Schools and families who own pin-and-stud building bricks and a micro:bit want children from eight up to see their own code move something. They need a kit for a small robot car that a child builds by hand, drives, takes apart and builds into something else. It drives both ways and turns on the spot. It should look like a character, with the micro:bit's lamps and buttons as a face that can be seen and reached from the front, and it should show when it is switched on.

It runs indoors on tables, floors and thin mats. Its cells come from any shop and are changed without taking the car apart. Beginners' code is often wrong, so the car will reverse at full speed, jam its wheels and hit walls.

| Subject | Target or limit |
|---|---|
| Volume | 20,000 kits a year |
| Width, length, height | at most 120 × 80 × 105 mm |
| Mass with cells | at most 160 g |
| Supply; running power | 4.5 V; 1.1 W |
| Running time | 3 h on one set of cells |
| Pace, fresh cells | 1 m in 12 s or less |
| Torque that each driven wheel and its mount must take | 0.049 N m |
| Ground | ramps to 5°, mat edges to 2 mm |
| Full reversal on that ramp | stays upright |
| Backed into a wall at any angle | stays upright |
| Picked up by any one part of its body | nothing comes apart |
| Brick joints | by hand, at most 50 N |
| Faults | jammed motor cut off; reversed cells do no harm |
| Brick system | 8 mm grid, 4.8 mm pins, 4.8 mm cross axles with 1.8 mm arms |
| Controller | 51.6 × 42 × 1.6 mm; five 4 mm contact holes, 7 mm above its gold edge, at 0, ±11.4 and ±21.6 mm |
| Works cost | at most €20, without controller and cells |

## Design

**1. What beginners' code does to the car**

I plan for 143 g, or 1.40 N: 97 g of bought parts, with controller, cells and ball, and an estimated 46 g of mouldings and circuit board. Three cases govern:
- a wheel held fast at 0.049 N m
- a 2 mm mat edge
- a child lifting the car by one side

A 5° ramp asks only 1.40 × sin 5° = 0.12 N.

**2. Two driven wheels and a ball**

Two wheels at different speeds steer and turn the car on the spot. Four wheels would scrub sideways in that turn. A swivelling castor wheel would flip round at each reversal and push the tail aside. A ball rolls any way, so it is the third support.

**3. Motors that are already bricks**

Bare gearmotors need brackets, couplings and a driver circuit. The cost aim decides for catalogue brick servos of the 9 g class. They have pin holes, a cross axle and their own driver.

They lie tail to tail across the car, with their outputs in line. One behind the other, their 39.8 mm lugs alone would take 79.6 of the 80 mm length. Tail to tail, the car is 107 mm over the tyres.

**4. Wheels sized by pace**

At 4.5 V the servo turns at about 70 × 4.5 / 4.8 = 65.6 rpm. One metre in 12 s then needs a wheel of at least 24.3 mm. I take 30.4 mm, which gives 0.104 m/s and leaves 7.2 mm under the servo cases.

Each wheel carries about 0.52 N. At a 2 mm edge this weight acts 7.5 mm from the edge, so the wheel needs 0.004 N m. The servo is rated at 0.016 and stalls at 0.049 N m. Its own bearings carry the wheel.

**5. Keeping the tail down**

The cells are the heaviest group that I can place, so they go behind the face. The mass centre is then an estimated 11.3 mm behind the axle and 35 mm high, and the tail lifts at 11.3/35 = 0.32 g. An upright head would bring the centre about 4 mm forward, so the head leans back 30°.

The ball runs 44.6 mm behind the axle and carries 1.40 × 11.3 / 44.6 = 0.35 N. Its diameter is 16 mm. At a 2 mm edge it needs a push of 0.88 times its load, 0.31 N. An 8 mm ball would need 0.61 N, nearly all of the 0.63 N that the tyres hold at a friction of 0.6.

The ball snaps into an acetal cage. A flat 80 mm bumper behind it squares the car to a wall that it meets at a small angle, and keeps the raised arms off the wall at any other. Its ends are 40 mm from the car's middle and 53.7 mm behind the axle; the tyres' rear edges are at 53.5 and 13.8 mm. Level with the arms' backs, 32.3 mm behind the axle, a wall that touches both is 53.5 − 13.5 × 18.5 / 39.9 = 47.2 mm out, and the arms end at 43.9 mm. A 24 mm bumper would let that wall in to 34.3 mm: from about 20° askew, on a floor that grips well, an arm could meet it and tip the car on its face.

The bumper meets the wall 19.2 mm up. With all the weight on the tyres, at a friction of 0.6, their push of 0.84 N lifts the tail with 0.84 × 19.2 = 16.1 N mm. The weight holds it down with 1.40 × 11.3 = 15.8 N mm, and the bumper's rub on the wall adds 0.1 × 0.84 × 54.6 = 4.6 N mm at a friction of only 0.1.

**6. One frame that takes pins from three directions**

Loose beams would need corner pieces and more pins. A closed ABS frame, 55.8 × 39.8 × 7.8 mm, takes the servos and castor from below, the front beam from above and the uprights from the sides. Its window lets a servo lead through.

A stalled servo loads its two pins, 32 mm apart, with 0.049 / 0.032 = 1.5 N each. I estimate 18 N to pull a pin out.

**7. A face that cannot swing**

Five M3 screws and brass standoffs carry the controller on an eared expansion board, and also its signals. Lying flat, the controller would show its face only to the ceiling.

The cell holder's round edge stands on the frame's side rails, and the board's lower edge lies against the front beam. The ears are pressed onto two pins in a nine-hole cross beam. This beam hangs on two swivels, because the ear holes are off the grid. It tips to 39° while the board's normal is at 30°, so the ears sit 9° askew on their pins. That avoids special angle pieces, but in the 1.2 mm board it leaves only 4.9 × cos 9° − 1.2 × sin 9° = 4.65 mm of each hole for a 4.8 mm pin. This fit stays open: the ear holes must be enlarged to suit the tilted pins.

**8. Shoulders and arms**

H-shaped uprights lift the shoulders 32 mm above the frame's side pins, and L-shaped arms rise from them to 94.9 mm. Five holes in the long leg stay 10 mm under the height limit; six would leave only 2 mm.

Lifted by one arm, the car loads that arm's joint with 1.40 × 36 = 50 N mm. Two pins at 18 N, 3.7 mm from the beam's edge, resist 133 N mm. One pin would let the arm turn, so every brick joint except those at the swivels has two.

**9. Supply and faults**

Two servos at 0.1 A, 30 mA of logic and two 4 mA ear lamps draw 0.238 A, or 1.07 W. Three AAA cells weigh 34.5 g. AA cells weigh about twice that and would bring the car to some 177 g.

A main fuse and a transistor guard against shorts and reversed cells. Each servo has a resettable fuse that holds 0.2 A and trips by 0.42 A; a stalled servo draws 0.55 A at 4.8 V. A slide switch cuts the supply, and the lamps light at switch-on.

One servo lead rises through the frame and the other behind its rear rail. Both are folded behind the holder and plug in above it.

**Making**

At 20,000 kits a year moulds pay back, and the 8 mm grid needs their repeatability.
- Frame, beams, uprights, arms and rims: injection-moulded ABS, with draft and pockets that keep the walls thin. Frame and uprights need slides for their cross holes.
- Pins, swivels and castor: injection-moulded acetal, because they must spring. One pin design serves 20 places.
- Tyres: injection-moulded TPE.
- Expansion board: FR4, etched and reflowed. Its fuses, diode, transistors, regulator and ear lamps are bought too, but not drawn.
- Bought: servos, ball, standoffs, screws, headers, switch, holder, cells and controller.

**Assembly and service**

1. The factory solders and tests the expansion board and snaps the ball into the castor.
2. The child pins the servos under the frame, then adds the front beam, castor and uprights.
3. The swivels are pinned to the cross beam, the controller is screwed to its board, and the ears are pressed onto the cross beam's pins.
4. The head is set on the frame, the arms are pinned on and the leads plugged in.
5. The tyres are stretched over the rims. The wheels go on and come off with the servo held by hand, since 25 N at 8 mm below the frame could lever it off its pins.
6. The lowest cell goes in first. To change cells, the leads are pushed aside and the upper two lift out; the lowest lifts 4.3 mm and slides out rearward.

**Check against the brief**

| Target | Verdict |
|---|---|
| 120 × 80 × 105 mm | met: 107 × 70 × 95 mm |
| 160 g | met by estimate: 143 g; to be weighed |
| 4.5 V, 1.1 W | 4.5 V met with three cells; 1.07 W by calculation, too close to call on a catalogue current of 0.1 A a servo, which has to be measured under way |
| 3 h | to be tested; needs 0.71 Ah from AAA cells |
| 1 m in 12 s | met by calculation: 9.6 s |
| 0.049 N m | mount met at 1.5 N a pin; tyre slip on the rim to be tested |
| 5° ramp, 2 mm edge | torque is enough, and the lowest thing under the car, a loop of servo lead, clears the floor by about 3 mm; grip to be tested |
| Reversal on the ramp | to be tested; I expect the tail to lift about 11°, against a balance point at about 21° there |
| Wall at any angle | to be tested; by calculation the wall meets the bumper or a tyre before an arm at every angle, with 3 mm to spare, and the bumper's rub helps to keep the tail down |
| Picked up by one part | arm joint holds by calculation; the rest to be tested |
| 50 N by hand | missed by estimate at the arms: each sits on three pins, the swivel's included, and comes straight off at 3 × 18 = 54 N. The pins' lips must be lowered until each pin lets go at 50 / 3 = 16.7 N or less. Wheels estimated at 5 to 44 N over the tolerances, to be tested |
| Faults | missed on part-used cells: below about 3.7 V, or 1.23 V a cell, a stalled servo may draw too little to trip its fuse. Before release the servo fuses must be changed to trip at a lower current, to be worked out from the stall current on nearly empty cells, and still hold the 0.1 A of normal running; the rest to be tested |
| Brick system, controller | met: 8 mm grid, 4.8 mm pins, 4.8 mm axles with 1.8 mm arms; board 51.6 × 42 × 1.6 mm, with standoffs at its five 4 mm holes, 7 mm up at 0, ±11.4 and ±21.6 mm |
| €20 | not costed: prices of bought parts, mouldings and factory work must be added up before release; catalogue servos, one pin design, and arms and uprights that fit either side serve it |

The changed servo fuses are not in the model yet: no fuses are drawn. Other weak spots are the 0.3 mm gap between castor and servo cases, for which the castor's 7.9 mm bar must be narrowed toward the beams' 7.4 mm, and the lack of wheel encoders, so a straight course depends on how well the two servos match.

design.py (build123d, millimetres) builds the pieces and their assembly, and ends with product, the parts list, where each made piece names the folder of its shop programs. Its other words: bodies: what moves as one, the first standing still; joins: how the copies of a body hold; joints: a tree, each at 0 in the pose drawn; holds_by: the pair that keeps a setting, or hand, or load; stops: copies that meet at the end of a range; rolls: how it runs on the floor; cables: drawn only; order: each copy with the way it comes from, and how far; show: about six seconds of the product at work; slack: loose by nature, but captive; along: threaded on before the wire is fixed; yearly: how many are made in a year; spec: the ratings, loads, sizes and flows of such a product; drives: what moves each axis; tolerances: datums, sizes and fits that matter, by piece. Part 1 of 2:

FILE: design.py
"""Brick robot car: two brick servos and a ball castor under a pinned frame, with a micro:bit on an eared expansion board as its face."""
from math import cos, degrees, radians, sin, tan

from build123d import *


# ---- Brick system: 8 mm grid, 4.8 pins, studs and cross axle
PITCH = 8.0
BEAM_W, BEAM_T = 7.4, 7.8
HOLE_D, RECESS_D, RECESS_FLOOR_D, RECESS_H = 4.85, 6.2, 6.0, 0.8
RING_D, POCKET_H, POCKET_R = 7.0, 3.0, 0.25
POCKET_W = 5.2  # leaves a wall of 1.1 beside each pocket
DEEP_RING_D, DEEP_H, WAIST = 6.7, 6.0, 0.7
LEAD_IN, EDGE_R = 0.2, 0.25
DRAFT = 0.6
SLOPE = tan(radians(DRAFT))
BRICK_H, STUD_D, STUD_BORE, STUD_H = 9.6, 4.8, 3.0, 1.7
AXLE_D, AXLE_ARM = 4.8, 1.8

PIN_D, PIN_BORE, PIN_HALF = 4.8, 3.2, 7.9
COLLAR_D, COLLAR_H = 5.9, 1.6
LIP_D, LIP_AT, LIP_LAND, LIP_W = 5.3, 7.25, 0.05, 2.0
SLOT_W, SLOT_L = 1.2, 6.8
RIB_D, RIB_W, RIB_FROM, RIB_TO = 4.92, 0.7, 1.6, 6.0
SWIVEL_NECK = 6.3

FRAME_L, FRAME_W = 7 * PITCH - 0.2, 5 * PITCH - 0.2
FRAME_SLOT, FRAME_SLOT_AT = (1.2, 5.0), 4.1
END_POCKET_L, END_POCKET_AT = 3.0, 11.4
UPRIGHT_SPAN = 4 * PITCH
CORE_OUT, CORE_OUT_AT = (2.2, 3.0), (1.6, 10.6)
PANEL, PANEL_H = (2.2, 13.6), 0.3

# ---- Wheel
TYRE_D, TYRE_W, TYRE_SHOULDER_D, TYRE_EDGE_D, TYRE_SIDE_D = 30.4, 14.0, 30.1, 27.6, 26.8
TREAD_BLOCKS, TREAD_DEPTH, TREAD_RIB, TYRE_SHOULDER, BEAD_CHAMFER = 20, 1.3, 0.7, 2.6, 0.5
TYRE_WALL, TYRE_ROOM_D, TYRE_ROOM_R, TYRE_STRETCH = 2.5, 23.0, 1.5, 0.7
RIM_D, RIM_BORE, RIM_DISH, RIM_DRAFT = 17.8, 15.6, 4.2, 1.0
RIM_BAND_D = 19.2
SPOKES, SPOKE_W, SPOKE_SLOT, SPOKE_SLOT_H, RIM_WEB = 6, 3.4, 1.2, 2.5, 1.3
HUB_D, HUB_RECESS_D, HUB_RECESS_H = 8.8, 6.6, 2.8
HUB_NOSE_D, HUB_NOSE = 7.2, 1.7
RIM_HOLE_D, RIM_HOLE_R, RIM_HOLE_H = 1.5, 6.1, 5.8
AXLE_PLAY, AXLE_GRIP, GRIP_RIB_W, AXLE_SEAT, HUB_BORE = 0.1, 0.1, 0.5, 4.0, 5.2  # a wheel goes on and off with about 25 N

# ---- Ball castor: the third floor contact, whose steel ball keeps the tail down when the car brakes or reverses
BALL_D, BALL_PLAY = 16.0, 0.25
CASTOR_HOLES, CASTOR_W, CASTOR_R, CASTOR_REACH = [(PITCH, 0), (-PITCH, 0)], 7.9, 1.5, 3 * PITCH
CAGE_WALL, CLAW_W, CLAW_WINDOW_R = 1.4, 5.0, 4.5
SHUT_OFF = 3  # windows and claws' sides lean as one, where the mould's halves shut on each other
CLAW_WINDOW_W = CLAW_W + 2 * BEAM_T * tan(radians(SHUT_OFF))
BUMPER_L, BUMPER_T, BUMPER_AT, BUMPER_NECK = 10 * PITCH, 1.8, 9.1, 15.0  # squares the car to a wall that it backs into, and is wide enough to keep the arms off it
SEAT_D, DISH_D = 3.0, 7.6  # the ball bears on the floor of a shallow dish
BARB, BARB_AT, BARB_RAMP, BARB_LAND, BARB_LEAD = 0.4, 2.9, 1.4, 0.3, 1.0

# ---- Bought brick servo: x along it, z along the output from the tail
CASE_L, CASE_W, CASE_H, CASE_R = 23.9, 15.9, 25.4, 0.4
LUG_Z, LUG_TOP, LUG_HOLE_Z = BRICK_H, 2 * BRICK_H, 2 * BRICK_H - PITCH / 2
LUG_SPAN, LUG_GAP, SOCKET_H = 39.8, 1.5, 2.1
SEAM_W, SEAM_DEPTH = 0.2, 0.3
OUTPUT_X, BOSS_D, BOSS_TOP, HUMP_X, HUMP_D = 4.6, 11.6, 28.4, -1.1, 5.9
JOURNAL_D, JOURNAL_TOP, SERVO_H = 5.2, 29.0, 33.0
JOURNAL_PLAY, JOURNAL_Z = 0.1, 17.0
PANEL_DEPTH, PANEL_END, CASE_RIB, CASE_RIB_X = 1.2, 9.1, 1.1, 4.0
TAIL_H, TUBE_D = 2.9, 6.5
DIMPLE_AT, DIMPLE_D, DIMPLE_H = (0, -4.4), 2.0, 0.3
SCREW_X, SCREW_Y, SCREW_HEAD_D, SCREW_HEAD_H, SCREW_WELL_D = 9.9, 5.7, 2.0, 0.8, 2.4
WIRE_D, LEAD_Z, LEAD_MOUTH = 1.2, 4.9, (4.0, 1.4, 2.0)  # width, height, depth
LUG_SPOTS = [(i * 2 * PITCH, j * PITCH / 2) for i in (-1, 1) for j in (-1, 1)]
SCREW_SPOTS = [(i * SCREW_X, j * SCREW_Y) for i in (1, -1) for j in (1, -1)]

# ---- Head: x across, y up the board from its lower edge, z out of its back face toward the viewer
BOARD_W, BOARD_H, BOARD_T, BOARD_R = 52.0, 43.0, 1.2, 2.5
EAR_X, EAR_HOLE_Y, EAR_TOP, EAR_LAMP_Y = 2 * PITCH, 48.0, 56.4, 53.8
EAR_HOLE_D = 4.9  # brick pin hole: it squeezes the ribs on the pin's sprung arms
EAR_FLANK = [(10.0, 41.0), (8.4, 48.6), (5.2, 54.0)]  # half width and height
BIT_W, BIT_H, BIT_T, BIT_R, BIT_Y = 51.6, 42.0, 1.6, 3.0, 0.6  # micro:bit
FINGER_PITCH, FINGER_W, FINGER_L, PAD_W, PAD_RING_D, PLATING = 1.27, 1.0, 5.2, 4.7, 5.6, 0.05  # micro:bit edge connector
PAD_X, PAD_Y, PAD_HOLE_D = [k * FINGER_PITCH for k in (-17, -9, 0, 9, 17)], 7.0, 4.0
FINGER_X = [s * k * FINGER_PITCH for s in (-1, 1) for k in (2.5, 3.5, 4.5, 5.5, 6.5, 11.5, 12.5, 13.5, 14.5, 19.5)]
LAMP, LAMP_PITCH, LAMP_Y = (0.9, 1.7, 0.6), 4.0, 20.3
BUTTON_X, BUTTON_Y, BUTTON_W, BUTTON_H, BUTTON_PLATE = 20.6, 21.0, 6.0, 3.2, 0.3
CAP_D, CAP_H, STAKE_D, STAKE_PITCH, BUTTON_R = 3.5, 1.0, 1.3, 4.3, 0.5
BUTTON_FOOT, BUTTON_LEG = (1.3, 1.2, 0.3), (0.7, 0.3, 1.1)  # width, reach, height
USB, USB_MOUTH, USB_PROUD = (7.5, 5.6, 2.6), (6.9, 1.85), 0.8
USB_TABS, USB_TAB, USB_PEGS, USB_PEG_D = [(-3.5, 40.6), (3.5, 40.6)], (1.7, 1.1), [(-2.4, 38.0), (2.4, 38.0)], 0.9
TEST_RING_AT, TEST_RING_D, TEST_HOLE_D = (24.2, 20.3), 1.5, 0.8
JST, JST_X = (6.0, 7.0, 4.8), -18.0
CHIPS = [(17, 30, 6, 6), (-9, 24, 5, 5), (19, 17, 2, 2), (19, 13, 2, 2), (9, 24, 3.2, 2.5)]  # processor, USB chip, compass, accelerometer, crystal
RESET_AT, RESET = (-9.5, 38.0), (4.5, 4.5, 2.0)
STANDOFF_D, STANDOFF_H, STANDOFF_PILOT, STANDOFF_HOLE = 5.6, 7.0, 4.2, 4.4
BIT_SCREW_D, BIT_SCREW_L, BIT_SCREW_HEAD, BIT_SCREW_RIM = 3.0, 6.0, 5.2, 0.2
CELL_D, CELL_L, CELL_CAP_D, CELL_CAP_H, CELL_PITCH = 10.3, 44.3, 3.7, 1.2, 11.0  # AAA
HOLDER_L, HOLDER_W, HOLDER_H, HOLDER_R, HOLDER_END, HOLDER_Y = 51.6, 34.5, 12.2, 3.0, 1.6, 18.5
CELL_Z, CELL_BED_D, CLIP_GAP, CLIP_L, WINDOW_L, WINDOW_H = -6.1, 10.6, 9.7, 8.0, 19.0, 3.6
DIVIDER_H = 2.3  # past the cells' middle: low enough for the lowest cell to leave rearward, over the frame
EYELET_D, EYELET_SHANK, EYELET_BORE, EYELET_DISH_D, EYELET_DISH, HOLDER_SLOT = 4.4, 2.6, 2.0, 8.6, 0.6, (0.9, 5.0)
HOLDER_PIN_D, SOLDER_D, SOLDER_H, LEG_PROUD, PEG_D, PEG_Y = 0.8, 2.1, 0.7, 1.0, 1.5, 12.6
CONTACT_D, CONTACT_T, LINK_W, LINK_T, RETURN_Z = 6.0, 0.5, 4.4, 0.2, -1.4
SPRING_D, SPRING_WIRE, SPRING_TURNS, SPRING_CONE = 5.0, 0.5, 4, 22  # free length 5.5
HEADER_PITCH, HEADER_X, HEADER_Y, HEADER_POST, HEADER_PIN_L = 2.54, (-9.0, 0.0, 9.0), 39.2, 0.64, 6.0
PLUG_L, PLUG_GRIP = 14.0, 0.03  # three-way servo socket
SWITCH, SWITCH_X, SWITCH_KNOB, SWITCH_THROW = (8.6, 4.0, 4.4), -19.5, (1.5, 1.5, 8.0), 2.0  # the long knob stands level with the holder's back
CELL_ROWS = [HOLDER_Y + k * CELL_PITCH for k in (1, 0, -1)]
HOLDER_IN = HOLDER_L / 2 - HOLDER_END
HOLDER_PIN_X = HOLDER_IN - CONTACT_T - HOLDER_PIN_D / 2
HOLDER_PINS = [(HOLDER_PIN_X, 31.0), (HOLDER_PIN_X, 19.0)]
HOLDER_PEGS = [(-HOLDER_PIN_X, PEG_Y), (HOLDER_PIN_X, PEG_Y)]
SPRING_L = 2 * (HOLDER_IN - CONTACT_T) - CELL_L
BIT_Z = BOARD_T + STANDOFF_H + PLATING

# ---- Places in the car
AXLE_Z = TYRE_D / 2
FRAME_Z = AXLE_Z + 1.5 * PITCH
SHOULDER_Z = FRAME_Z + UPRIGHT_SPAN
TAIL_X = 3 * PITCH - LUG_HOLE_Z
CASTOR_AT = Vector(0, 2 * PITCH, FRAME_Z - PITCH)  # under the rear rail
BALL_Z, SEAT_Z = BALL_D / 2 - CASTOR_AT.Z, BALL_D - CASTOR_AT.Z  # the ball's middle and top, in the castor
PIVOT = Vector(0, 3 * PITCH, SHOULDER_Z + PITCH)
LEAN = 30
# The head stands on the frame's side rails with the holder's round edge, and the board's lower edge lies against the front beam: it can swing neither way
HEEL = (HOLDER_Y - HOLDER_W / 2 + HOLDER_R) * cos(radians(LEAN)) - (BOARD_T + HOLDER_H - HOLDER_R) * sin(radians(LEAN)) - HOLDER_R
FOOT = Vector(0, -2 * PITCH + BEAM_W / 2, FRAME_Z + BEAM_T / 2 - HEEL)


# ---- Sketches and features that the bricks share
def beam_outline(*runs, width=BEAM_W):
    """Round-ended bars, each from one hole to another."""
    with BuildSketch() as sketch:
        for a, b in runs:
            with Locations(((a[0] + b[0]) / 2, (a[1] + b[1]) / 2)):
                SlotCenterToCenter(abs(b[0] - a[0]) + abs(b[1] - a[1]), width, rotation=0 if a[1] == b[1] else 90)
    return sketch.sketch


def circles(spots, d):
    with BuildSketch() as sketch:
        with Locations(*spots):
            Circle(d / 2)
    return sketch.sketch


def rectangles(spots, w, h):
    with BuildSketch() as sketch:
        with Locations(*spots):
            Rectangle(w, h)
    return sketch.sketch


def waists(holes):
    """The hourglass pockets between neighbouring holes."""
    with BuildSketch() as sketch:
        for x, y in holes:
            for dx, dy, turn in ((PITCH, 0, 0), (0, PITCH, 90)):
                if (x + dx, y + dy) in holes:
                    with Locations((x + dx / 2, y + dy / 2)):
                        Rectangle(PITCH / 2, POCKET_W, rotation=turn)
        with Locations(*holes):
            Circle(RING_D / 2, mode=Mode.SUBTRACT)
        fillet(sketch.vertices(), POCKET_R)
    return sketch.sketch


def zigzag(xs, first, ring_d=None):
    """Between holes along x, a field on each side in turn: whole, or without the rings round the holes."""
    with BuildSketch() as sketch:
        for k, x in enumerate(xs[:-1]):
            inner = WAIST if ring_d else -WAIST
            with Locations((x + PITCH / 2, first * (-1) ** k * (POCKET_W / 2 + inner) / 2)):
                Rectangle(PITCH * 0.7, POCKET_W / 2 - inner)
        if ring_d:
            with Locations(*[(x, 0) for x in xs]):
                Circle(ring_d / 2, mode=Mode.SUBTRACT)
    return sketch.sketch


def sink(sketch, face, depth, taper=DRAFT):
    """A pocket from the plane of a face."""
    extrude(face * sketch, amount=depth, dir=-face.z_dir, taper=taper, mode=Mode.SUBTRACT)


def both_faces(middle=Plane.XY, thickness=BEAM_T):
    """The two faces of a beam, each looking outward."""
    return [middle.offset(thickness / 2), Plane(middle.origin, middle.x_dir, -middle.z_dir).offset(thickness / 2)]


def level(z):
    return Plane.XY.offset(z)


def brick_body(outline):
    """Drafted both ways from the middle of its thickness, with the edges of both faces blended."""
    extrude(outline, amount=BEAM_T / 2, both=True, taper=DRAFT)
    heights = edges().group_by(Axis.Z)
    fillet(heights[0] + heights[-1], EDGE_R)


def pin_holes(spots, middle=Plane.XY, thickness=BEAM_T, one_sided=False):
    """Brick pin holes: a drafted bore with a lead-in, and a recess for the pin's collar or lip at both mouths, or at the outer one only."""
    top, floor, r = thickness / 2, thickness / 2 - RECESS_H, HOLE_D / 2
    bore = r + (floor - LEAD_IN) * SLOPE
    mouth = [(bore, floor - LEAD_IN), (bore + LEAD_IN, floor), (RECESS_FLOOR_D / 2, floor), (RECESS_D / 2, top), (RECESS_D / 2, top + 0.1), (0, top + 0.1)]
    far = [(0, -top), (r - top * SLOPE, -top)] if one_sided else [*[(x, -z) for x, z in reversed(mouth)], (r, 0)]
    section = turned([*far, *mouth], Plane(middle.origin, middle.x_dir, -middle.y_dir))
    hole = Solid.revolve(section.face(), 360, Axis(middle.origin, middle.z_dir))
    add([Pos(middle.x_dir * x + middle.y_dir * y) * hole for x, y in spots], mode=Mode.SUBTRACT)


def zigzag_pockets(xs, middle=Plane.XY, first=1):
    """Deep pockets from each face in turn, in a shallow field that links the recesses."""
    for face in both_faces(middle):
        sink(zigzag(xs, first), face, RECESS_H, 0)
        sink(zigzag(xs, first, DEEP_RING_D), face, DEEP_H)


def row(count):
    return [(k - (count - 1) / 2) * PITCH for k in range(count)]


def turned(points, plane=Plane.XZ):
    """A half section (radius, height) to revolve."""
    with BuildSketch() as sketch:
        Polygon(*points, align=None)
    return plane * sketch.sketch


def cross(d, arm):
    with BuildSketch() as sketch:
        Rectangle(d + 1, arm)
        Rectangle(arm, d + 1)
        Circle(d / 2, mode=Mode.INTERSECT)
        fillet(sketch.vertices().sort_by_distance((0, 0, 0))[:4], 0.3)
    return sketch.sketch


# ---- Bricks
def make_frame():
    long_x, short_x = FRAME_W / 2 - BEAM_T / 2, FRAME_L / 2 - BEAM_T / 2
    upright = [(x, y) for x in row(7)[::2] for y in (-long_x, long_x)]
    with BuildPart() as frame:
        with BuildSketch(mode=Mode.PRIVATE) as outline:
            RectangleRounded(FRAME_L, FRAME_W, BEAM_T / 2)
        brick_body(outline.sketch)
        with BuildSketch():  # the window, with a groove at each inner mouth for the pin's lip
            Rectangle(FRAME_L - 2 * BEAM_T, FRAME_W - 2 * BEAM_T)
            with Locations(*[(x, 0) for x in row(5)[::2]]):
                Rectangle(RECESS_D, FRAME_W - 2 * BEAM_T + 2 * RECESS_H)
            with Locations(*[(0, y) for y in row(3)]):
                Rectangle(FRAME_L - 2 * BEAM_T + 2 * RECESS_H, RECESS_D)
        extrude(amount=BEAM_T / 2, both=True, taper=-DRAFT, mode=Mode.SUBTRACT)
        pin_holes(upright)
        for face in both_faces():
            sink(rectangles([(x + s * FRAME_SLOT_AT, y) for x, y in upright for s in (-1, 1) if abs(x + s * FRAME_SLOT_AT) < short_x], *FRAME_SLOT), face, POCKET_H)
        for s in (-1, 1):
            pin_holes([(x, 0) for x in row(5)[::2]], Plane((0, s * long_x, 0), (1, 0, 0), (0, s, 0)), one_sided=True)
            side = Plane((s * short_x, 0, 0), (0, 1, 0), (s, 0, 0))
            pin_holes([(y, 0) for y in row(3)], side, one_sided=True)
            sink(waists([(y, 0) for y in row(3)]), side.offset(BEAM_T / 2), POCKET_H)
            with BuildSketch(mode=Mode.PRIVATE) as ends:
                with Locations((-END_POCKET_AT, 0), (END_POCKET_AT, 0)):
                    Rectangle(END_POCKET_L, POCKET_W)
                with Locations((-PITCH, 0), (PITCH, 0)):
                    Circle(RING_D / 2, mode=Mode.SUBTRACT)
            sink(ends.sketch, side.offset(BEAM_T / 2), POCKET_H)
    return frame.part


def plain_beam(runs, holes):
    with BuildPart() as beam:
        brick_body(beam_outline(*runs))
        pin_holes(holes)
        for face in both_faces():
            sink(waists([(x, y * face.y_dir.Y) for x, y in holes]), face, POCKET_H)
    return beam.part


def make_front_beam():
    holes = [(x, 0) for x in row(5)]
    return plain_beam([(holes[0], holes[-1])], holes)


def make_arm():
    long, short = [(0, k * PITCH) for k in range(5)], [(-k * PITCH, 0) for k in (1, 2)]
    return plain_beam([(long[0], long[-1]), (long[0], short[-1])], long + short)


def make_cross_beam():
    holes = [(x, 0) for x in row(9)]
    with BuildPart() as beam:
        brick_body(beam_outline((holes[0], holes[-1])))
        pin_holes(holes)
        zigzag_pockets(row(9))
    return beam.part


def make_upright():
    holes = [(x, y) for x in row(3) for y in (-UPRIGHT_SPAN / 2, UPRIGHT_SPAN / 2)]
    stem = Plane((0, 0, 0), (0, 1, 0), (1, 0, 0))
    with BuildPart() as upright:
        with BuildSketch(mode=Mode.PRIVATE) as outline:
            add(beam_outline((holes[0], holes[4]), (holes[1], holes[5])))
            Rectangle(BEAM_T, UPRIGHT_SPAN)
        brick_body(outline.sketch)
        pin_holes(holes)
        pin_holes([(y, 0) for y in row(3)], stem)
        zigzag_pockets(row(3), stem)
        for face in both_faces():
            sink(waists(holes), face, POCKET_H)
            sink(rectangles([(i * CORE_OUT_AT[0], j * CORE_OUT_AT[1]) for i in (-1, 1) for j in (-1, 1)], *CORE_OUT), face, RECESS_H, 0)
            sink(rectangles([(0, 0)], *PANEL), face, PANEL_H, 0)
    return upright.part


def pin_end(plane):
    """One end of a friction pin along the plane's z: a tube with four ribs, slit into two arms that each carry a lip, ramped both ways so that it lets go."""
    r, axis, crest = PIN_D / 2, Axis(plane.origin, plane.z_dir), LIP_AT + (LIP_D - PIN_D) / 2
    upright = Plane(plane.origin, plane.x_dir, -plane.y_dir)
    revolve(turned([(0, 0), (COLLAR_D / 2, 0), (COLLAR_D / 2, COLLAR_H / 2), (r, COLLAR_H / 2), (r, PIN_HALF), (0, PIN_HALF)], upright), axis)
    lip = turned([(r - 0.3, LIP_AT), (r, LIP_AT), (LIP_D / 2, crest), (LIP_D / 2, crest + LIP_LAND), (r, PIN_HALF), (r - 0.3, PIN_HALF)], upright)
    rib = turned([(r - 0.3, RIB_FROM), (r, RIB_FROM), (RIB_D / 2, RIB_FROM + 0.4), (RIB_D / 2, RIB_TO - 0.4), (r, RIB_TO), (r - 0.3, RIB_TO)], upright)
    for section, width, angles in ((lip, LIP_W, (0, 180)), (rib, RIB_W, (45, 135, 225, 315))):
        arc = degrees(width / r)
        for angle in angles:
            revolve(section.rotate(axis, angle - arc / 2), axis, arc)
    revolve(turned([(0, 0), (PIN_BORE / 2, 0), (PIN_BORE / 2 + PIN_HALF * tan(radians(DRAFT)), PIN_HALF), (0, PIN_HALF)], upright), axis, mode=Mode.SUBTRACT)
    with BuildSketch() as slit:
        with Locations((0, PIN_HALF)):
            SlotOverall(2 * SLOT_L, SLOT_W, rotation=90)
    extrude(upright * slit.sketch, amount=LIP_D, both=True, mode=Mode.SUBTRACT)


def make_pin():
    with BuildPart() as pin:
        for plane in both_faces(thickness=0):
            pin_end(plane)
    return pin.part


def make_swivel():
    """A brick pin hole along z, with a pin end along x."""
    with BuildPart() as swivel:
        with BuildSketch():
            Circle(BEAM_W / 2)
            Rectangle(BEAM_T / 2, SWIVEL_NECK, align=(Align.MIN, Align.CENTER))
        extrude(amount=BEAM_T / 2, both=True, taper=DRAFT)
        extrude(Plane.YZ.offset(BEAM_W / 2) * circles([(0, 0)], COLLAR_D), amount=(PITCH - BEAM_W) / 2)
        pin_end(Plane.YZ.offset(PITCH / 2))
        pin_holes([(0, 0)])
    return swivel.part


# ---- Ball castor: a T on two brick pins, with a cage of four claws round the ball and a bumper behind it
def cage_bore(z):
    return BALL_D / 2 + BALL_PLAY + (z - BALL_Z) * SLOPE


def cage_outside(z):
    return cage_bore(0) + CAGE_WALL - abs(z) * SLOPE


def cage_room():
    """The pocket over the cage's roof, and a window through the roof down to each barb; about the ball's upright axis."""
    top, crest = BEAM_T / 2, BALL_Z - BARB_AT
    with BuildPart() as room:
        with BuildSketch(level(top)):
            with PolarLocations(CLAW_WINDOW_R, 4):
                Rectangle(BALL_D / 2, CLAW_WINDOW_W, align=(Align.MIN, Align.CENTER))
        extrude(amount=crest - top, taper=SHUT_OFF)
        extrude(level(SEAT_Z + CAGE_WALL) * circles([(0, 0)], 2 * BALL_D), amount=BEAM_T)
        revolve(turned([(0, top), *[(cage_bore(z), z) for z in (top, crest + BARB_RAMP)], (BALL_D / 2 - BARB, crest), (0, crest)]), Axis.Z, mode=Mode.INTERSECT)
    return room.part


def claws():
    top, barb = BEAM_T / 2, BALL_D / 2 - BARB
    foot = BALL_Z - BARB_AT - BARB_LAND - BARB_LEAD
    with BuildPart() as skirt:
        revolve(turned([(barb, -top), *[(cage_outside(z), z) for z in (-top, foot)], (BALL_D / 2 + BALL_PLAY, foot), (barb, foot + BARB_LEAD)]), Axis.Z)
        with BuildSketch(level(-top)):  # the gaps between them
            Circle(BALL_D)
            for turn in (0, 90):
                Rectangle(3 * BALL_D, CLAW_W, rotation=turn, mode=Mode.SUBTRACT)
        extrude(amount=-BALL_D, taper=-SHUT_OFF, mode=Mode.SUBTRACT)
    return skirt.part


def castor_tee(width):
    """The bar between the two pins, and the stem to the ball."""
    with BuildSketch() as tee:
        add(beam_outline(CASTOR_HOLES, ((0, 0), (0, CASTOR_REACH)), width=width))
        fillet(tee.vertices().sort_by_distance((0, width / 2, 0))[:2], CASTOR_R + (CASTOR_W - width) / 2)
    return tee.sketch


def make_castor():
    over_ball = Pos(0, CASTOR_REACH)
    ring = over_ball * circles([(0, 0)], 2 * cage_outside(0))
    with BuildSketch() as bumper:
        with Locations((0, CASTOR_REACH + BUMPER_AT)):
            SlotOverall(BUMPER_L, BUMPER_T)
    with BuildSketch() as pocket:  # the T is cored out from both faces to a middle web
        add(castor_tee(POCKET_W))
        add(ring + circles(CASTOR_HOLES, CASTOR_W), mode=Mode.SUBTRACT)
    with BuildPart() as castor:
        for outline in (castor_tee(CASTOR_W), ring, bumper.sketch, over_ball * rectangles([(0, BUMPER_AT / 2)], BUMPER_NECK, BUMPER_AT)):
            extrude(outline, amount=BEAM_T / 2, both=True, taper=DRAFT)
        add(over_ball * claws())
        add(over_ball * cage_room(), mode=Mode.SUBTRACT)
        revolve(over_ball * turned([(0, -BEAM_T / 2), (DISH_D / 2, -BEAM_T / 2), (SEAT_D / 2, SEAT_Z), (0, SEAT_Z)]), Axis((0, CASTOR_REACH, 0), (0, 0, 1)), mode=Mode.SUBTRACT)
        pin_holes(CASTOR_HOLES)
        for s in (-1, 1):
            extrude(level(s * BEAM_T / 2) * pocket.sketch, amount=POCKET_H, dir=(0, 0, -s), taper=DRAFT, mode=Mode.SUBTRACT)
    return castor.part


def make_ball():
    with BuildPart() as ball:
        Sphere(BALL_D / 2)
    return ball.part


# ---- Wheel: z outward from its inner face
def make_rim():
    floor, middle, lean = TYRE_W - RIM_DISH, TYRE_W / 2, tan(radians(RIM_DRAFT))
    hub_floor, seat_end = floor - HUB_RECESS_H, AXLE_SEAT - HUB_NOSE
    tread = [(RIM_D / 2, 0), (RIM_D / 2 + TYRE_WALL * lean, TYRE_WALL), (RIM_BAND_D / 2 - (middle - TYRE_WALL) * lean, TYRE_WALL)]  # the tyre's bead seat, and the band that locates it
    with BuildPart() as rim:
        revolve(turned([(0, -HUB_NOSE), (HUB_NOSE_D / 2 - 0.3, -HUB_NOSE), (HUB_NOSE_D / 2, 0), *tread, (RIM_BAND_D / 2, middle), *[(r, TYRE_W - z) for r, z in reversed(tread)],
                        (RIM_BORE / 2, TYRE_W), (RIM_BORE / 2 - RIM_DISH * lean, floor), (HUB_RECESS_D / 2, floor), (HUB_RECESS_D / 2 - HUB_RECESS_H * lean, hub_floor),
                        (HUB_BORE / 2, hub_floor), (HUB_BORE / 2 - (hub_floor - seat_end) * lean, seat_end), (0, seat_end)]), Axis.Z)
        with BuildSketch(mode=Mode.PRIVATE) as ring:
            Circle(RIM_BORE / 2)
            Circle(HUB_D / 2, mode=Mode.SUBTRACT)
        with BuildSketch():  # pockets between the twin spokes
            add(ring.sketch)
            with PolarLocations(RIM_D / 4, SPOKES):
                Rectangle(RIM_D / 2, SPOKE_W, mode=Mode.SUBTRACT)
        extrude(amount=floor - RIM_WEB, taper=RIM_DRAFT, mode=Mode.SUBTRACT)
        with BuildSketch():  # the slit of each twin spoke
            with PolarLocations(RIM_D / 4, SPOKES):
                Rectangle(RIM_D / 2, SPOKE_SLOT)
            add(ring.sketch, mode=Mode.INTERSECT)
        extrude(amount=SPOKE_SLOT_H, taper=RIM_DRAFT, mode=Mode.SUBTRACT)
        with BuildSketch(Plane.XY.offset(floor)):
            with PolarLocations(RIM_HOLE_R, SPOKES):
                Circle(RIM_HOLE_D / 2)
        extrude(amount=-RIM_HOLE_H, taper=RIM_DRAFT, mode=Mode.SUBTRACT)
        with BuildSketch(Plane.XY.offset(-HUB_NOSE)):  # brick cross axle: its flanks drive
            add(cross(AXLE_D + AXLE_PLAY, AXLE_ARM + AXLE_PLAY))
        extrude(amount=AXLE_SEAT, mode=Mode.SUBTRACT)
        with BuildSketch():  # two crush ribs behind the nose grip opposite tips of the axle, where the hub gives between its spokes
            Rectangle(GRIP_RIB_W, HUB_BORE)
            Circle((AXLE_D - AXLE_GRIP) / 2, mode=Mode.SUBTRACT)
        extrude(amount=seat_end)
        revolve(turned([(0, -HUB_NOSE), (AXLE_D / 2 + 0.2, -HUB_NOSE), (1.2, 0.4 - HUB_NOSE), (0, 0.4 - HUB_NOSE)]), Axis.Z, mode=Mode.SUBTRACT)
    return rim.part


def make_tyre():
    seat, room, crown, middle = (RIM_D - TYRE_STRETCH) / 2, TYRE_ROOM_D / 2, TYRE_D / 2, TYRE_W / 2
    half = [(room, TYRE_WALL), (seat, TYRE_WALL), (seat, BEAD_CHAMFER), (seat + BEAD_CHAMFER, 0), (TYRE_EDGE_D / 2, 0), (TYRE_SHOULDER_D / 2, TYRE_SHOULDER)]
    groove = [(TYRE_SIDE_D / 2, 0), (crown - TREAD_DEPTH - 0.1, TYRE_SHOULDER), (crown - TREAD_DEPTH, middle - TREAD_RIB / 2), (TYRE_D, middle - TREAD_RIB / 2), (TYRE_D, 0)]
    flipped = lambda points: [(r, TYRE_W - z) for r, z in reversed(points)]
    step = 360 / TREAD_BLOCKS
    with BuildPart() as tyre:
        with BuildSketch(Plane.XZ) as section:
            with BuildLine():
                Polyline(*flipped(half), *half)
                ThreePointArc(half[-1], (crown, middle), flipped(half)[0])
            make_face()
            fillet([v for v in section.vertices() if abs(v.X - room) < 1e-6], TYRE_ROOM_R)
        revolve(axis=Axis.Z)
        for points, start in ((groove, 0), (flipped(groove), step / 2)):  # two staggered rows of blocks beside a middle rib
            revolve([turned(points).face().rotate(Axis.Z, start + k * step - step / 4) for k in range(TREAD_BLOCKS)], Axis.Z, step / 2, mode=Mode.SUBTRACT)
    return tyre.part


# ---- The bought servo; its motor, gears, clutch and driver stay undrawn
def side_panels(z0, z1):
    """The sunk fields between the ribs of both long sides."""
    spans = [(-PANEL_END, -CASE_RIB_X - CASE_RIB / 2), (-CASE_RIB_X + CASE_RIB / 2, CASE_RIB_X - CASE_RIB / 2), (CASE_RIB_X + CASE_RIB / 2, PANEL_END)]
    for face in both_faces(Plane((0, 0, (z0 + z1) / 2), (1, 0, 0), (0, 1, 0)), CASE_W):
        for x0, x1 in spans:
            sink(rectangles([((x0 + x1) / 2, 0)], x1 - x0, z1 - z0), face, PANEL_DEPTH, 0)


def make_servo_case():
    lug_l, lug_w = (LUG_SPAN - CASE_L) / 2 + 2 * CASE_R, (CASE_W - LUG_GAP) / 2
    with BuildPart() as case:
        extrude(rectangles([(0, 0)], CASE_L, CASE_W), amount=CASE_H)
        fillet(case.edges(), CASE_R)
        extrude(level(LUG_Z) * rectangles([(i * (LUG_SPAN - lug_l) / 2, j * (CASE_W - lug_w) / 2) for i in (-1, 1) for j in (-1, 1)], lug_l, lug_w), amount=LUG_TOP - LUG_Z)
        fillet([e for e in case.edges() if abs(e.center().X) > LUG_SPAN / 2 - 0.1], CASE_R)
        with BuildSketch(level(CASE_H)):  # the output's boss, and the hump over the gear beside it
            with Locations((OUTPUT_X, 0)):
                Circle(BOSS_D / 2)
            with Locations(((HUMP_X + OUTPUT_X) / 2, 0)):
                SlotCenterToCenter(OUTPUT_X - HUMP_X, HUMP_D)
        extrude(amount=BOSS_TOP - CASE_H)
        fillet(case.edges().group_by(Axis.Z)[-1], CASE_R)
        extrude(level(JOURNAL_Z) * circles([(OUTPUT_X, 0)], JOURNAL_D + JOURNAL_PLAY), amount=BOSS_TOP, mode=Mode.SUBTRACT)
        extrude(level(LUG_TOP) * circles(LUG_SPOTS, STUD_D), amount=STUD_H)  # brick studs, with stud sockets under them on the same grid
        fillet(case.edges().filter_by_position(Axis.Z, LUG_TOP + STUD_H - 0.01, LUG_TOP + STUD_H + 0.01).filter_by(GeomType.CIRCLE), EDGE_R)
        sink(circles(LUG_SPOTS, STUD_BORE), level(LUG_TOP + STUD_H), STUD_H, 0)
        extrude(level(LUG_Z) * rectangles(LUG_SPOTS, STUD_D, STUD_D), amount=SOCKET_H, mode=Mode.SUBTRACT)
        for s in (-1, 1):
            pin_holes([(-2 * PITCH, 0), (2 * PITCH, 0)], Plane((0, s * (CASE_W - lug_w - 0.5) / 2, LUG_HOLE_Z), (1, 0, 0), (0, s, 0)), lug_w + 0.5, one_sided=True)
        side_panels(CASE_RIB, LUG_TOP - CASE_RIB)
        side_panels(LUG_TOP, CASE_H - CASE_RIB)
        with BuildSketch():  # brick underside for 2 x 3 studs, widened at the screw heads
            Rectangle(2 * PITCH + STUD_D, PITCH + STUD_D)
            add(circles(SCREW_SPOTS, SCREW_WELL_D))
            with Locations((-PITCH / 2, 0), (PITCH / 2, 0)):
                Circle(TUBE_D / 2, mode=Mode.SUBTRACT)
                Circle(STUD_D / 2)
        extrude(amount=TAIL_H, mode=Mode.SUBTRACT)
        extrude(level(TAIL_H) * circles(SCREW_SPOTS, SCREW_WELL_D), amount=SCREW_HEAD_H / 2, mode=Mode.SUBTRACT)
        extrude(level(TAIL_H) * circles([DIMPLE_AT], DIMPLE_D), amount=DIMPLE_H, mode=Mode.SUBTRACT)
        with BuildSketch(level(LUG_Z)):  # the seam to the bottom cover, across ribs and fields
            Rectangle(CASE_L + 1, CASE_W + 1)
            Rectangle(CASE_L - 2 * SEAM_DEPTH, CASE_W - 2 * (PANEL_DEPTH + SEAM_DEPTH), mode=Mode.SUBTRACT)
        extrude(amount=-SEAM_W, mode=Mode.SUBTRACT)
        sink(rectangles([(0, 0)], *LEAD_MOUTH[:2]), Plane((-CASE_L / 2, 0, LEAD_Z), (0, 1, 0), (-1, 0, 0)), LEAD_MOUTH[2], 0)
    return case.part


def make_servo_output():
    with BuildPart() as output:
        extrude(level(JOURNAL_Z + JOURNAL_PLAY) * circles([(0, 0)], JOURNAL_D), amount=JOURNAL_TOP - JOURNAL_Z - JOURNAL_PLAY)
        extrude(level(JOURNAL_TOP) * cross(AXLE_D, AXLE_ARM), amount=SERVO_H - JOURNAL_TOP)  # brick cross axle
        revolve(turned([(AXLE_D / 2 - 0.4, SERVO_H), (AXLE_D / 2 + 0.1, SERVO_H - 0.5), (AXLE_D / 2 + 0.1, SERVO_H)]), Axis.Z, mode=Mode.SUBTRACT)
    return output.part


def cross_recess(z, span, width, depth):
    with BuildSketch() as sketch:
        Polygon((-span / 2, z), (-width / 2, z - depth), (width / 2, z - depth), (span / 2, z), align=None)
    for plane in (Plane.XZ, Plane.YZ):
        extrude(plane * sketch.sketch, amount=width / 2, both=True, mode=Mode.SUBTRACT)


def make_servo_screw_head():
    with BuildPart() as head:
        extrude(circles([(0, 0)], SCREW_HEAD_D), amount=SCREW_HEAD_H)
        fillet(head.edges().sort_by(Axis.Z)[-1], CASE_R)
        cross_recess(SCREW_HEAD_H, 1.3, 0.3, 0.55)
    return head.part


# ---- Expansion board
def board_outline():
    (w0, y0), (w1, y1), (w2, y2) = EAR_FLANK
    with BuildSketch() as sketch:
        with BuildLine():
            Polyline((0, 0), (BOARD_W / 2, 0), (EAR_X + w0, y0))
            ThreePointArc((EAR_X + w0, y0), (EAR_X + w1, y1), (EAR_X + w2, y2))
            ThreePointArc((EAR_X + w2, y2), (EAR_X, EAR_TOP), (EAR_X - w2, y2))
            ThreePointArc((EAR_X - w2, y2), (EAR_X - w1, y1), (EAR_X - w0 + 0.1, BOARD_H))
            Line((EAR_X - w0 + 0.1, BOARD_H), (0, BOARD_H))
            mirror(about=Plane.YZ)
        make_face()
        fillet([v for v in sketch.vertices() if abs(v.Y) < 1e-6 and abs(v.X) > 1], BOARD_R)
        fillet([v for v in sketch.vertices() if abs(v.Y - BOARD_H) < 1e-6 and abs(v.X) > 1], 1.0)
    return sketch.sketch


HEADER_SPOTS = [(x + k * HEADER_PITCH, HEADER_Y) for x in HEADER_X for k in (-1, 0, 1)]
SWITCH_SPOTS = [(SWITCH_X + k * SWITCH_THROW, HEADER_Y) for k in (-1, 0, 1)]
STANDOFF_SPOTS = [(x, BIT_Y + PAD_Y) for x in PAD_X]
LEAD_HOLE_D, SWITCH_HOLE_D = 1.0, 0.8


def make_expansion_board():
    with BuildPart() as board:
        extrude(board_outline(), amount=BOARD_T, dir=(0, 0, 1))
        for spots, d in (([(-EAR_X, EAR_HOLE_Y), (EAR_X, EAR_HOLE_Y)], EAR_HOLE_D), (STANDOFF_SPOTS, STANDOFF_HOLE), (HEADER_SPOTS + HOLDER_PINS, LEAD_HOLE_D), (SWITCH_SPOTS, SWITCH_HOLE_D), (HOLDER_PEGS, PEG_D)):
            extrude(circles(spots, d), amount=BOARD_T, mode=Mode.SUBTRACT)
    return board.part


# ---- Bought parts on the expansion board
def make_standoff():
    with BuildPart() as standoff:
        r, pilot, bore = STANDOFF_D / 2, STANDOFF_PILOT / 2, BIT_SCREW_D / 2
        revolve(turned([(bore, 0.1 - BOARD_T), (pilot, 0.1 - BOARD_T), (pilot, 0), (r, 0), (r, STANDOFF_H - 0.2), (r - 0.2, STANDOFF_H), (bore, STANDOFF_H)]), Axis.Z)
    return standoff.part


def make_board_screw():
    r, head = BIT_SCREW_D / 2, BIT_SCREW_HEAD / 2
    with BuildPart() as screw:
        revolve(turned([(0, -BIT_SCREW_L), (r - 0.3, -BIT_SCREW_L), (r, 0.3 - BIT_SCREW_L), (r, r - head - BIT_SCREW_RIM), (head, -BIT_SCREW_RIM), (head, 0), (0, 0)]), Axis.Z)
        cross_recess(0, 3.8, 0.9, 1.7)
    return screw.part


def make_header():
    posts = [(k * HEADER_PITCH, 0) for k in (-1, 0, 1)]
    with BuildPart() as header:
        extrude(rectangles([(0, 0)], 3 * HEADER_PITCH, HEADER_PITCH), amount=-HEADER_PITCH)
        extrude(level(BOARD_T + LEG_PROUD) * rectangles(posts, HEADER_POST, HEADER_POST), amount=-(BOARD_T + LEG_PROUD + HEADER_PITCH + HEADER_PIN_L))
    return header.part


def make_plug():
    posts = [(k * HEADER_PITCH, 0) for k in (-1, 0, 1)]
    with BuildPart() as plug:
        extrude(rectangles([(0, 0)], 3 * HEADER_PITCH + 0.2, HEADER_PITCH), amount=-PLUG_L)
        chamfer(plug.edges().filter_by(Axis.Z).group_by(Axis.Y)[-1], 0.5)
        extrude(rectangles(posts, HEADER_POST - PLUG_GRIP, HEADER_POST - PLUG_GRIP), amount=-HEADER_PIN_L - 0.5, mode=Mode.SUBTRACT)
        extrude(level(-PLUG_L) * rectangles(posts, 1.7, 1.7), amount=2, mode=Mode.SUBTRACT)
    return plug.part


def make_switch():
    with BuildPart() as switch:
        extrude(rectangles([(0, 0)], *SWITCH[:2]), amount=-SWITCH[2])
        extrude(level(-SWITCH[2]) * rectangles([(0, 0)], SWITCH_KNOB[0] + SWITCH_THROW, SWITCH_KNOB[1] + 0.1), amount=1, mode=Mode.SUBTRACT)
        extrude(level(1 - SWITCH[2]) * rectangles([(0, 0)], 4 + SWITCH_THROW, 2.7), amount=1.6, mode=Mode.SUBTRACT)
        extrude(circles([(k * SWITCH_THROW, 0) for k in (-1, 0, 1)], 0.6), amount=BOARD_T + LEG_PROUD)
    return switch.part


def make_switch_knob():
    with BuildPart() as knob:
        extrude(level(1.05 - SWITCH[2]) * rectangles([(0, 0)], 4, 2.6), amount=1.5)
        extrude(level(1.05 - SWITCH[2]) * rectangles([(0, 0)], *SWITCH_KNOB[:2]), amount=-1.05 - SWITCH_KNOB[2])
    return knob.part


def holder_wire(points):
    """A round conductor through corner points."""
    with BuildPart() as wire:
        with BuildLine() as run:
            FilletPolyline(*points, radius=HOLDER_PIN_D) if len(points) > 2 else Line(*points)
        sweep(Plane(points[0]) * circles([(0, 0)], HOLDER_PIN_D), run.line)
    return wire.part


def make_solder():
    r = HOLDER_PIN_D / 2
    with BuildPart() as solder:  # only the holder's two joints are drawn
        revolve(turned([(r, 0), (SOLDER_D / 2, 0), (r + 0.1, SOLDER_H), (r, SOLDER_H)]), Axis.Z)
    return solder.part


def make_plus_pin():
    """From the board to the contact at the top cell's plus."""
    x, y = HOLDER_PINS[0]
    return holder_wire([(x, y, BOARD_T + LEG_PROUD), (x, y, CELL_Z + CELL_CAP_D / 2 + 0.1)])


def make_minus_pin():
    """From the board, along the holder's floor, to the spring at the lowest cell's minus."""
    (x, y), ridge = HOLDER_PINS[1], HOLDER_Y - CELL_PITCH / 2
    far = HOLDER_PIN_D / 2 - HOLDER_IN
    return holder_wire([(x, y, BOARD_T + LEG_PROUD), (x, y, RETURN_Z), (x, ridge, RETURN_Z), (far, ridge, RETURN_Z), (far, CELL_ROWS[2], RETURN_Z), (far, CELL_ROWS[2], CELL_Z + CONTACT_D / 2)])


def link_places():
    return [Plane((s * HOLDER_IN, HOLDER_Y - s * CELL_PITCH / 2, CELL_Z), (0, 1, 0), (s, 0, 0)).location for s in (-1, 1)]


def make_cell_holder():
    axes = [(y, CELL_Z) for y in CELL_ROWS]
    free = HOLDER_IN - WINDOW_L / 2 - CLIP_L
    with BuildPart() as holder:
        with BuildSketch(Plane.YZ) as end:
            with Locations((HOLDER_Y, -HOLDER_H / 2)):
                Rectangle(HOLDER_W, HOLDER_H)
            fillet(end.vertices().group_by(Axis.Y)[0], HOLDER_R)
        extrude(amount=HOLDER_L / 2, both=True)
        extrude(Plane.YZ * circles(axes, CELL_BED_D), amount=HOLDER_IN, both=True, mode=Mode.SUBTRACT)
        extrude(level(CELL_Z) * rectangles([(0, y) for y in CELL_ROWS], 2 * HOLDER_IN, CLIP_GAP), amount=-HOLDER_H, mode=Mode.SUBTRACT)
        for x, length in ((0, WINDOW_L), (HOLDER_IN - free / 2, free), (free / 2 - HOLDER_IN, free)):  # the walls close over the cells at the clips only
            extrude(level(CELL_Z + 1.5) * rectangles([(x, HOLDER_Y)], length, 2 * CELL_PITCH + CELL_BED_D - 1), amount=-HOLDER_H, mode=Mode.SUBTRACT)
            extrude(level(CELL_Z) * rectangles([(x, HOLDER_Y)], length, 2 * CELL_PITCH + CELL_BED_D), amount=-HOLDER_H, mode=Mode.SUBTRACT)
        extrude(level(CELL_Z - DIVIDER_H) * rectangles([(0, HOLDER_Y)], 2 * HOLDER_IN, 2 * CELL_PITCH), amount=-HOLDER_H, mode=Mode.SUBTRACT)
        extrude(level(-HOLDER_H) * rectangles([(0, HOLDER_Y)], WINDOW_L, 2 * HOLDER_W), amount=WINDOW_H, mode=Mode.SUBTRACT)
        for x in (HOLDER_L / 2, EYELET_DISH - HOLDER_L / 2):
            extrude(Plane.YZ.offset(x) * circles(axes, EYELET_DISH_D), amount=-EYELET_DISH, mode=Mode.SUBTRACT)
            extrude(Plane.YZ.offset(x) * rectangles([(HOLDER_Y + s * CELL_PITCH / 2, CELL_Z) for s in (-1, 1)], *HOLDER_SLOT), amount=-EYELET_DISH, mode=Mode.SUBTRACT)
        extrude(Plane.YZ * circles(axes, EYELET_SHANK), amount=HOLDER_L / 2, both=True, mode=Mode.SUBTRACT)
        extrude(circles(HOLDER_PEGS, PEG_D - 0.1), amount=BOARD_T / 2)
        add([make_plus_pin(), make_minus_pin(), *[place * make_cell_link() for place in link_places()]], mode=Mode.SUBTRACT)
    return holder.part


def eyelet():
    """A contact disc inside the end wall, riveted by an eyelet whose rim is split into a star; z points outward from the wall's inner face."""
    out = HOLDER_END - EYELET_DISH
    revolve(turned([(0, -CONTACT_T), (CONTACT_D / 2, -CONTACT_T), (CONTACT_D / 2, 0), (EYELET_SHANK / 2, 0), (EYELET_SHANK / 2, out), (EYELET_D / 2, out),
                    (EYELET_D / 2 - 0.3, out + CONTACT_T), (EYELET_BORE / 2, out + CONTACT_T), (EYELET_BORE / 2, 0), (0, 0)]), Axis.Z)
    with BuildSketch(level(out + 0.1)) as splits:
        with PolarLocations(EYELET_D / 2, 6):
            Rectangle(EYELET_D / 2, 0.35)
    extrude(splits.sketch, amount=CONTACT_T, mode=Mode.SUBTRACT)


def make_plus_contact():
    with BuildPart() as contact:
        eyelet()
    return contact.part


def make_minus_contact():
    """The same with a conical spring, drawn at its fitted length."""
    with BuildPart() as contact:
        eyelet()
        with BuildLine() as coil:
            Helix(SPRING_L / SPRING_TURNS, SPRING_L - SPRING_WIRE / 2 + 0.02, SPRING_D / 2, center=(0, 0, -CONTACT_T), direction=(0, 0, -1), cone_angle=-SPRING_CONE)
        sweep(Plane(coil.line @ 0, z_dir=coil.line % 0) * circles([(0, 0)], SPRING_WIRE), coil.line, is_frenet=True)
    return contact.part


def make_cell_link():
    """The strip that is riveted under two neighbouring contact discs."""
    with BuildPart() as link:
        with BuildSketch():
            SlotCenterToCenter(CELL_PITCH, LINK_W)
            with Locations((-CELL_PITCH / 2, 0), (CELL_PITCH / 2, 0)):
                Circle(EYELET_SHANK / 2, mode=Mode.SUBTRACT)
        extrude(amount=LINK_T)
    return link.part


def make_cell():
    with BuildPart() as cell:
        r, top = CELL_D / 2, CELL_L - CELL_CAP_H
        revolve(turned([(0, 0), (r - 0.4, 0), (r, 0.5), (r, top - 0.5), (r - 0.4, top), (CELL_CAP_D / 2, top), (CELL_CAP_D / 2, CELL_L), (0, CELL_L)]), Axis.Z)
    return cell.part


# ---- The bought controller: y up from its gold edge, z from its back face
PAD_SPOTS = [(x, PAD_Y) for x in PAD_X]


def controller_outline():
    with BuildSketch() as sketch:
        with Locations((0, BIT_H / 2)):
            RectangleRounded(BIT_W, BIT_H, BIT_R)
    return sketch.sketch


def usb_feet():
    """The shell's two oval tabs and two round pegs, which come through the board."""
    with BuildSketch() as sketch:
        with Locations(*USB_TABS):
            SlotOverall(*USB_TAB, rotation=90)
        add(circles(USB_PEGS, USB_PEG_D))
    return sketch.sketch


def make_controller():
    with BuildPart() as bit:
        extrude(controller_outline(), amount=BIT_T)
        extrude(circles(PAD_SPOTS, PAD_HOLE_D + 2 * PLATING), amount=BIT_T, mode=Mode.SUBTRACT)
        extrude(usb_feet() + circles([TEST_RING_AT], TEST_HOLE_D), amount=BIT_T, mode=Mode.SUBTRACT)
        for x, y, w, h in CHIPS:
            extrude(rectangles([(x, y)], w, h), amount=-0.9)
        extrude(rectangles([RESET_AT], *RESET[:2]), amount=-RESET[2])
        extrude(level(-RESET[2]) * circles([RESET_AT], 2.4), amount=-0.8)
    return bit.part


def make_edge_contacts():
    with BuildPart() as contacts:
        with BuildSketch(mode=Mode.PRIVATE) as gold:
            add(rectangles([(x, FINGER_L / 2) for x in FINGER_X], FINGER_W, FINGER_L))
            add(rectangles([(x, PAD_Y / 2) for x in PAD_X], PAD_W, PAD_Y))
            add(circles(PAD_SPOTS, PAD_RING_D))
            add(circles([TEST_RING_AT], TEST_RING_D))
            add(circles([TEST_RING_AT], TEST_HOLE_D), mode=Mode.SUBTRACT)
            add(controller_outline(), mode=Mode.INTERSECT)
        extrude(level(BIT_T) * gold.sketch, amount=PLATING)
        extrude(circles(PAD_SPOTS, PAD_RING_D), amount=-PLATING)
        extrude(circles(PAD_SPOTS, PAD_HOLE_D + 2 * PLATING), amount=BIT_T)
        extrude(level(-PLATING) * circles(PAD_SPOTS, PAD_HOLE_D), amount=BIT_T + 2 * PLATING, mode=Mode.SUBTRACT)
    return contacts.part


def make_lamps():
    with BuildPart() as lamps:
        with BuildSketch(level(BIT_T)):
            with Locations((0, LAMP_Y)):
                with GridLocations(LAMP_PITCH, LAMP_PITCH, 5, 5):
                    Rectangle(*LAMP[:2])
        extrude(amount=LAMP[2], taper=8)
    return lamps.part


STAKE_SPOTS = [(i * STAKE_PITCH / 2, j * STAKE_PITCH / 2) for i in (-1, 1) for j in (-1, 1)]


def make_button_body():
    with BuildPart() as body:
        with BuildSketch():
            RectangleRounded(BUTTON_W, BUTTON_W, BUTTON_R)
        extrude(amount=BUTTON_H)
        extrude(level(BUTTON_H) * circles(STAKE_SPOTS, STAKE_D), amount=BUTTON_PLATE + 0.4)
    return body.part

def make_button_plate():
    legs = lambda reach: [(i * STAKE_PITCH / 2, j * (BUTTON_W + reach) / 2) for i in (-1, 1) for j in (-1, 1)]
    with BuildPart() as plate:
        with BuildSketch(level(BUTTON_H)):
            RectangleRounded(BUTTON_W, BUTTON_W, BUTTON_R)
            add(circles(STAKE_SPOTS, STAKE_D), mode=Mode.SUBTRACT)
            Circle(CAP_D / 2, mode=Mode.SUBTRACT)
        extrude(amount=BUTTON_PLATE)
        for width, reach, height in (BUTTON_FOOT, BUTTON_LEG):
            extrude(rectangles(legs(reach), width, reach), amount=height)
    return plate.part


def make_button_cap():
    with BuildPart() as cap:
        extrude(level(BUTTON_H) * circles([(0, 0)], CAP_D), amount=BUTTON_PLATE + CAP_H, taper=3)
        fillet(cap.edges().sort_by(Axis.Z)[-1], 0.3)
    return cap.part


def make_usb_socket():
    mouth = Plane.XZ.offset(-BIT_H - USB_PROUD)
    with BuildPart() as socket:  # micro-USB B
        with BuildSketch(mouth):
            with Locations((0, -USB[2] / 2)):
                RectangleRounded(USB[0], USB[2], 0.4)
        extrude(amount=USB[1])
        extrude(mouth * rectangles([(0, -USB[2] / 2)], *USB_MOUTH), amount=USB[1] - 1, mode=Mode.SUBTRACT)
        extrude(usb_feet(), amount=BIT_T + PLATING)
    return socket.part


def make_battery_socket():
    with BuildPart() as socket:  # JST PH, two ways
        extrude(rectangles([(JST_X, BIT_H - JST[1] / 2)], *JST[:2]), amount=-JST[2])
        extrude(Plane.XZ.offset(-BIT_H) * rectangles([(JST_X, -JST[2] / 2)], JST[0] - 1.2, JST[2] - 1.4), amount=JST[1] - 2, mode=Mode.SUBTRACT)
    return socket.part


# ---- Where the pieces stand. The car faces -y, so its left is +x.
SIDES = {"left": 1, "right": -1}
SERVO = {s: Plane((s * TAIL_X, 0, AXLE_Z), (0, -1, 0), (s, 0, 0)) for s in (1, -1)}
HEAD = Plane(FOOT, (1, 0, 0), (0, -cos(radians(LEAN)), sin(radians(LEAN)))).offset(-BOARD_T)
BIT = HEAD.location * Pos(0, BIT_Y, BIT_Z)
SWING = Plane(PIVOT, (1, 0, 0), HEAD.from_local_coords((0, EAR_HOLE_Y, BOARD_T / 2)) - PIVOT)  # the cross beam points at the ear holes
WHEEL = {s: SERVO[s].location * Pos(OUTPUT_X, 0, JOURNAL_TOP + HUB_NOSE) for s in (1, -1)}
BALL_AT = CASTOR_AT + (0, CASTOR_REACH, BALL_Z)
RIM_TURN, TYRE_TURN = {1: 90, -1: 0}, {1: 9, -1: 5}
CELL_WAYS = (1, -1, 1)  # the way each cell's plus points
SCREW_TOP = BIT_T + PLATING + (BIT_SCREW_HEAD - PAD_HOLE_D) / 2 + BIT_SCREW_RIM


def along(point, way, turn=0):
    """A place whose z runs along way."""
    return Plane(point, (0, 1, 0) if abs(way[0]) else (1, 0, 0), way).location * Rot(0, 0, turn)


def in_servos(x=0.0, y=0.0, z=0.0):
    return [SERVO[s].location * Pos(x, y, z) for s in (1, -1)]


# Each pin, with the two copies that it joins
PINS = [
    *[(along((s * 3 * PITCH, y, FRAME_Z - PITCH / 2), (0, 0, 1)), "Frame-1", f"Servo case-{n}") for n, s in ((1, 1), (2, -1)) for y in (-2 * PITCH, 2 * PITCH)],
    *[(along((x, -2 * PITCH, FRAME_Z + PITCH / 2), (0, 0, 1)), "Frame-1", "Front beam-1") for x in (PITCH, -PITCH)],
    *[(along(CASTOR_AT + (x, y, PITCH / 2), (0, 0, 1)), "Frame-1", "Castor-1") for x, y in CASTOR_HOLES],
    *[(along((s * 3.5 * PITCH, y, FRAME_Z), (1, 0, 0)), "Frame-1", f"Upright-{n}") for n, s in ((1, 1), (2, -1)) for y in (0, PITCH)],
    *[(along((s * 4.5 * PITCH, y, SHOULDER_Z), (1, 0, 0)), f"Upright-{n}", f"Arm-{n}") for n, s in ((1, 1), (2, -1)) for y in (PITCH, 2 * PITCH)],
    *[(SWING.location * Pos(s * 4 * PITCH, 0, PITCH / 2) * Rot(0, 0, 90), "Cross beam-1", f"Swivel-{n}") for n, s in ((1, 1), (2, -1))],
    *[(SWING.location * Pos(s * EAR_X, 0, 1.5 * PITCH) * Rot(0, 0, s * 30), "Cross beam-1", "Expansion board-1") for s in (1, -1)],
]

if __name__ == "__main__":
    pin, upright, arm, swivel, rim, tyre = make_pin(), make_upright(), make_arm(), make_swivel(), make_rim(), make_tyre()
    case, output, screw_head = make_servo_case(), make_servo_output(), make_servo_screw_head()
    standoff, board_screw, header, plug = make_standoff(), make_board_screw(), make_header(), make_plug()
    plus_contact, minus_contact, link, cell, solder = make_plus_contact(), make_minus_contact(), make_cell_link(), make_cell(), make_solder()
    button_body, button_plate, button_cap = make_button_body(), make_button_plate(), make_button_cap()
    head, buttons = HEAD.location, [BIT * Pos(x, BUTTON_Y, BIT_T) for x in (-BUTTON_X, BUTTON_X)]
    assembly = Compound(children=[
        Pos(0, 0, FRAME_Z) * make_frame(),  # Frame-1
        Pos(0, -2 * PITCH, FRAME_Z + PITCH) * make_front_beam(),  # Front beam-1
        Pos(CASTOR_AT) * make_castor(),  # Castor-1
        Pos(BALL_AT) * make_ball(),  # Ball-1
        *[along((s * 4 * PITCH, PITCH, FRAME_Z + UPRIGHT_SPAN / 2), (1, 0, 0)) * upright for s in (1, -1)],  # Upright
        *[along((s * 5 * PITCH, 3 * PITCH, SHOULDER_Z), (1, 0, 0)) * arm for s in (1, -1)],  # Arm
        *[SWING.location * Pos(s * 4 * PITCH, 0, 0) * Rot(0, 0, 90 - s * 90) * swivel for s in (1, -1)],  # Swivel
        SWING.location * Pos(0, 0, PITCH) * make_cross_beam(),  # Cross beam-1
        *[place * pin for place, _, _ in PINS],  # Pin
        *[WHEEL[s] * Rot(0, 0, RIM_TURN[s]) * rim for s in (1, -1)],  # Rim
        *[WHEEL[s] * Rot(0, 0, TYRE_TURN[s]) * tyre for s in (1, -1)],  # Tyre
        *[place * case for place in in_servos()],  # Servo case
        *[place * output for place in in_servos(OUTPUT_X)],  # Servo output
        *[place * Pos(x, y) * Rot(180, 0, 0) * screw_head for place in in_servos(z=TAIL_H + SCREW_HEAD_H / 2) for x, y in SCREW_SPOTS],  # Servo screw head
        head * make_expansion_board(),  # Expansion board-1
        *[head * Pos(x, y, BOARD_T) * standoff for x, y in STANDOFF_SPOTS],  # Standoff
        *[head * Pos(x, HEADER_Y, 0) * header for x in HEADER_X],  # Header
        *[head * Pos(x, HEADER_Y, -HEADER_PITCH) * plug for x in HEADER_X[:0:-1]],  # Servo plug
        head * Pos(SWITCH_X, HEADER_Y, 0) * make_switch(),  # Switch-1
        head * Pos(SWITCH_X + SWITCH_THROW / 2, HEADER_Y, 0) * make_switch_knob(),  # Switch knob-1
        head * make_cell_holder(),  # Cell holder-1
        *[head * along((s * HOLDER_IN, y, CELL_Z), (s, 0, 0)) * plus_contact for y, s in zip(CELL_ROWS, CELL_WAYS)],  # Holder contact
        *[head * along((-s * HOLDER_IN, y, CELL_Z), (-s, 0, 0)) * minus_contact for y, s in zip(CELL_ROWS, CELL_WAYS)],  # Holder spring
        *[head * place * link for place in link_places()],  # Holder link
        head * make_plus_pin(),  # Holder plus pin-1
        head * make_minus_pin(),  # Holder minus pin-1
        *[head * Pos(x, y, BOARD_T) * solder for x, y in HOLDER_PINS],  # Solder
        *[head * along((s * (HOLDER_IN - CONTACT_T - CELL_L), y, CELL_Z), (s, 0, 0)) * cell for y, s in zip(CELL_ROWS, CELL_WAYS)],  # Cell
        BIT * make_controller(),  # Controller-1
        BIT * make_edge_contacts(),  # Controller contacts-1
        BIT * make_lamps(),  # Controller lamps-1
        *[place * button_body for place in buttons],  # Button body
        *[place * button_plate for place in buttons],  # Button plate
        *[place * button_cap for place in buttons],  # Button cap
        BIT * make_usb_socket(),  # USB socket-1
        BIT * make_battery_socket(),  # Battery socket-1
        *[BIT * Pos(x, y, SCREW_TOP) * Rot(0, 0, 25) * board_screw for x, y in PAD_SPOTS],  # Board screw
    ])
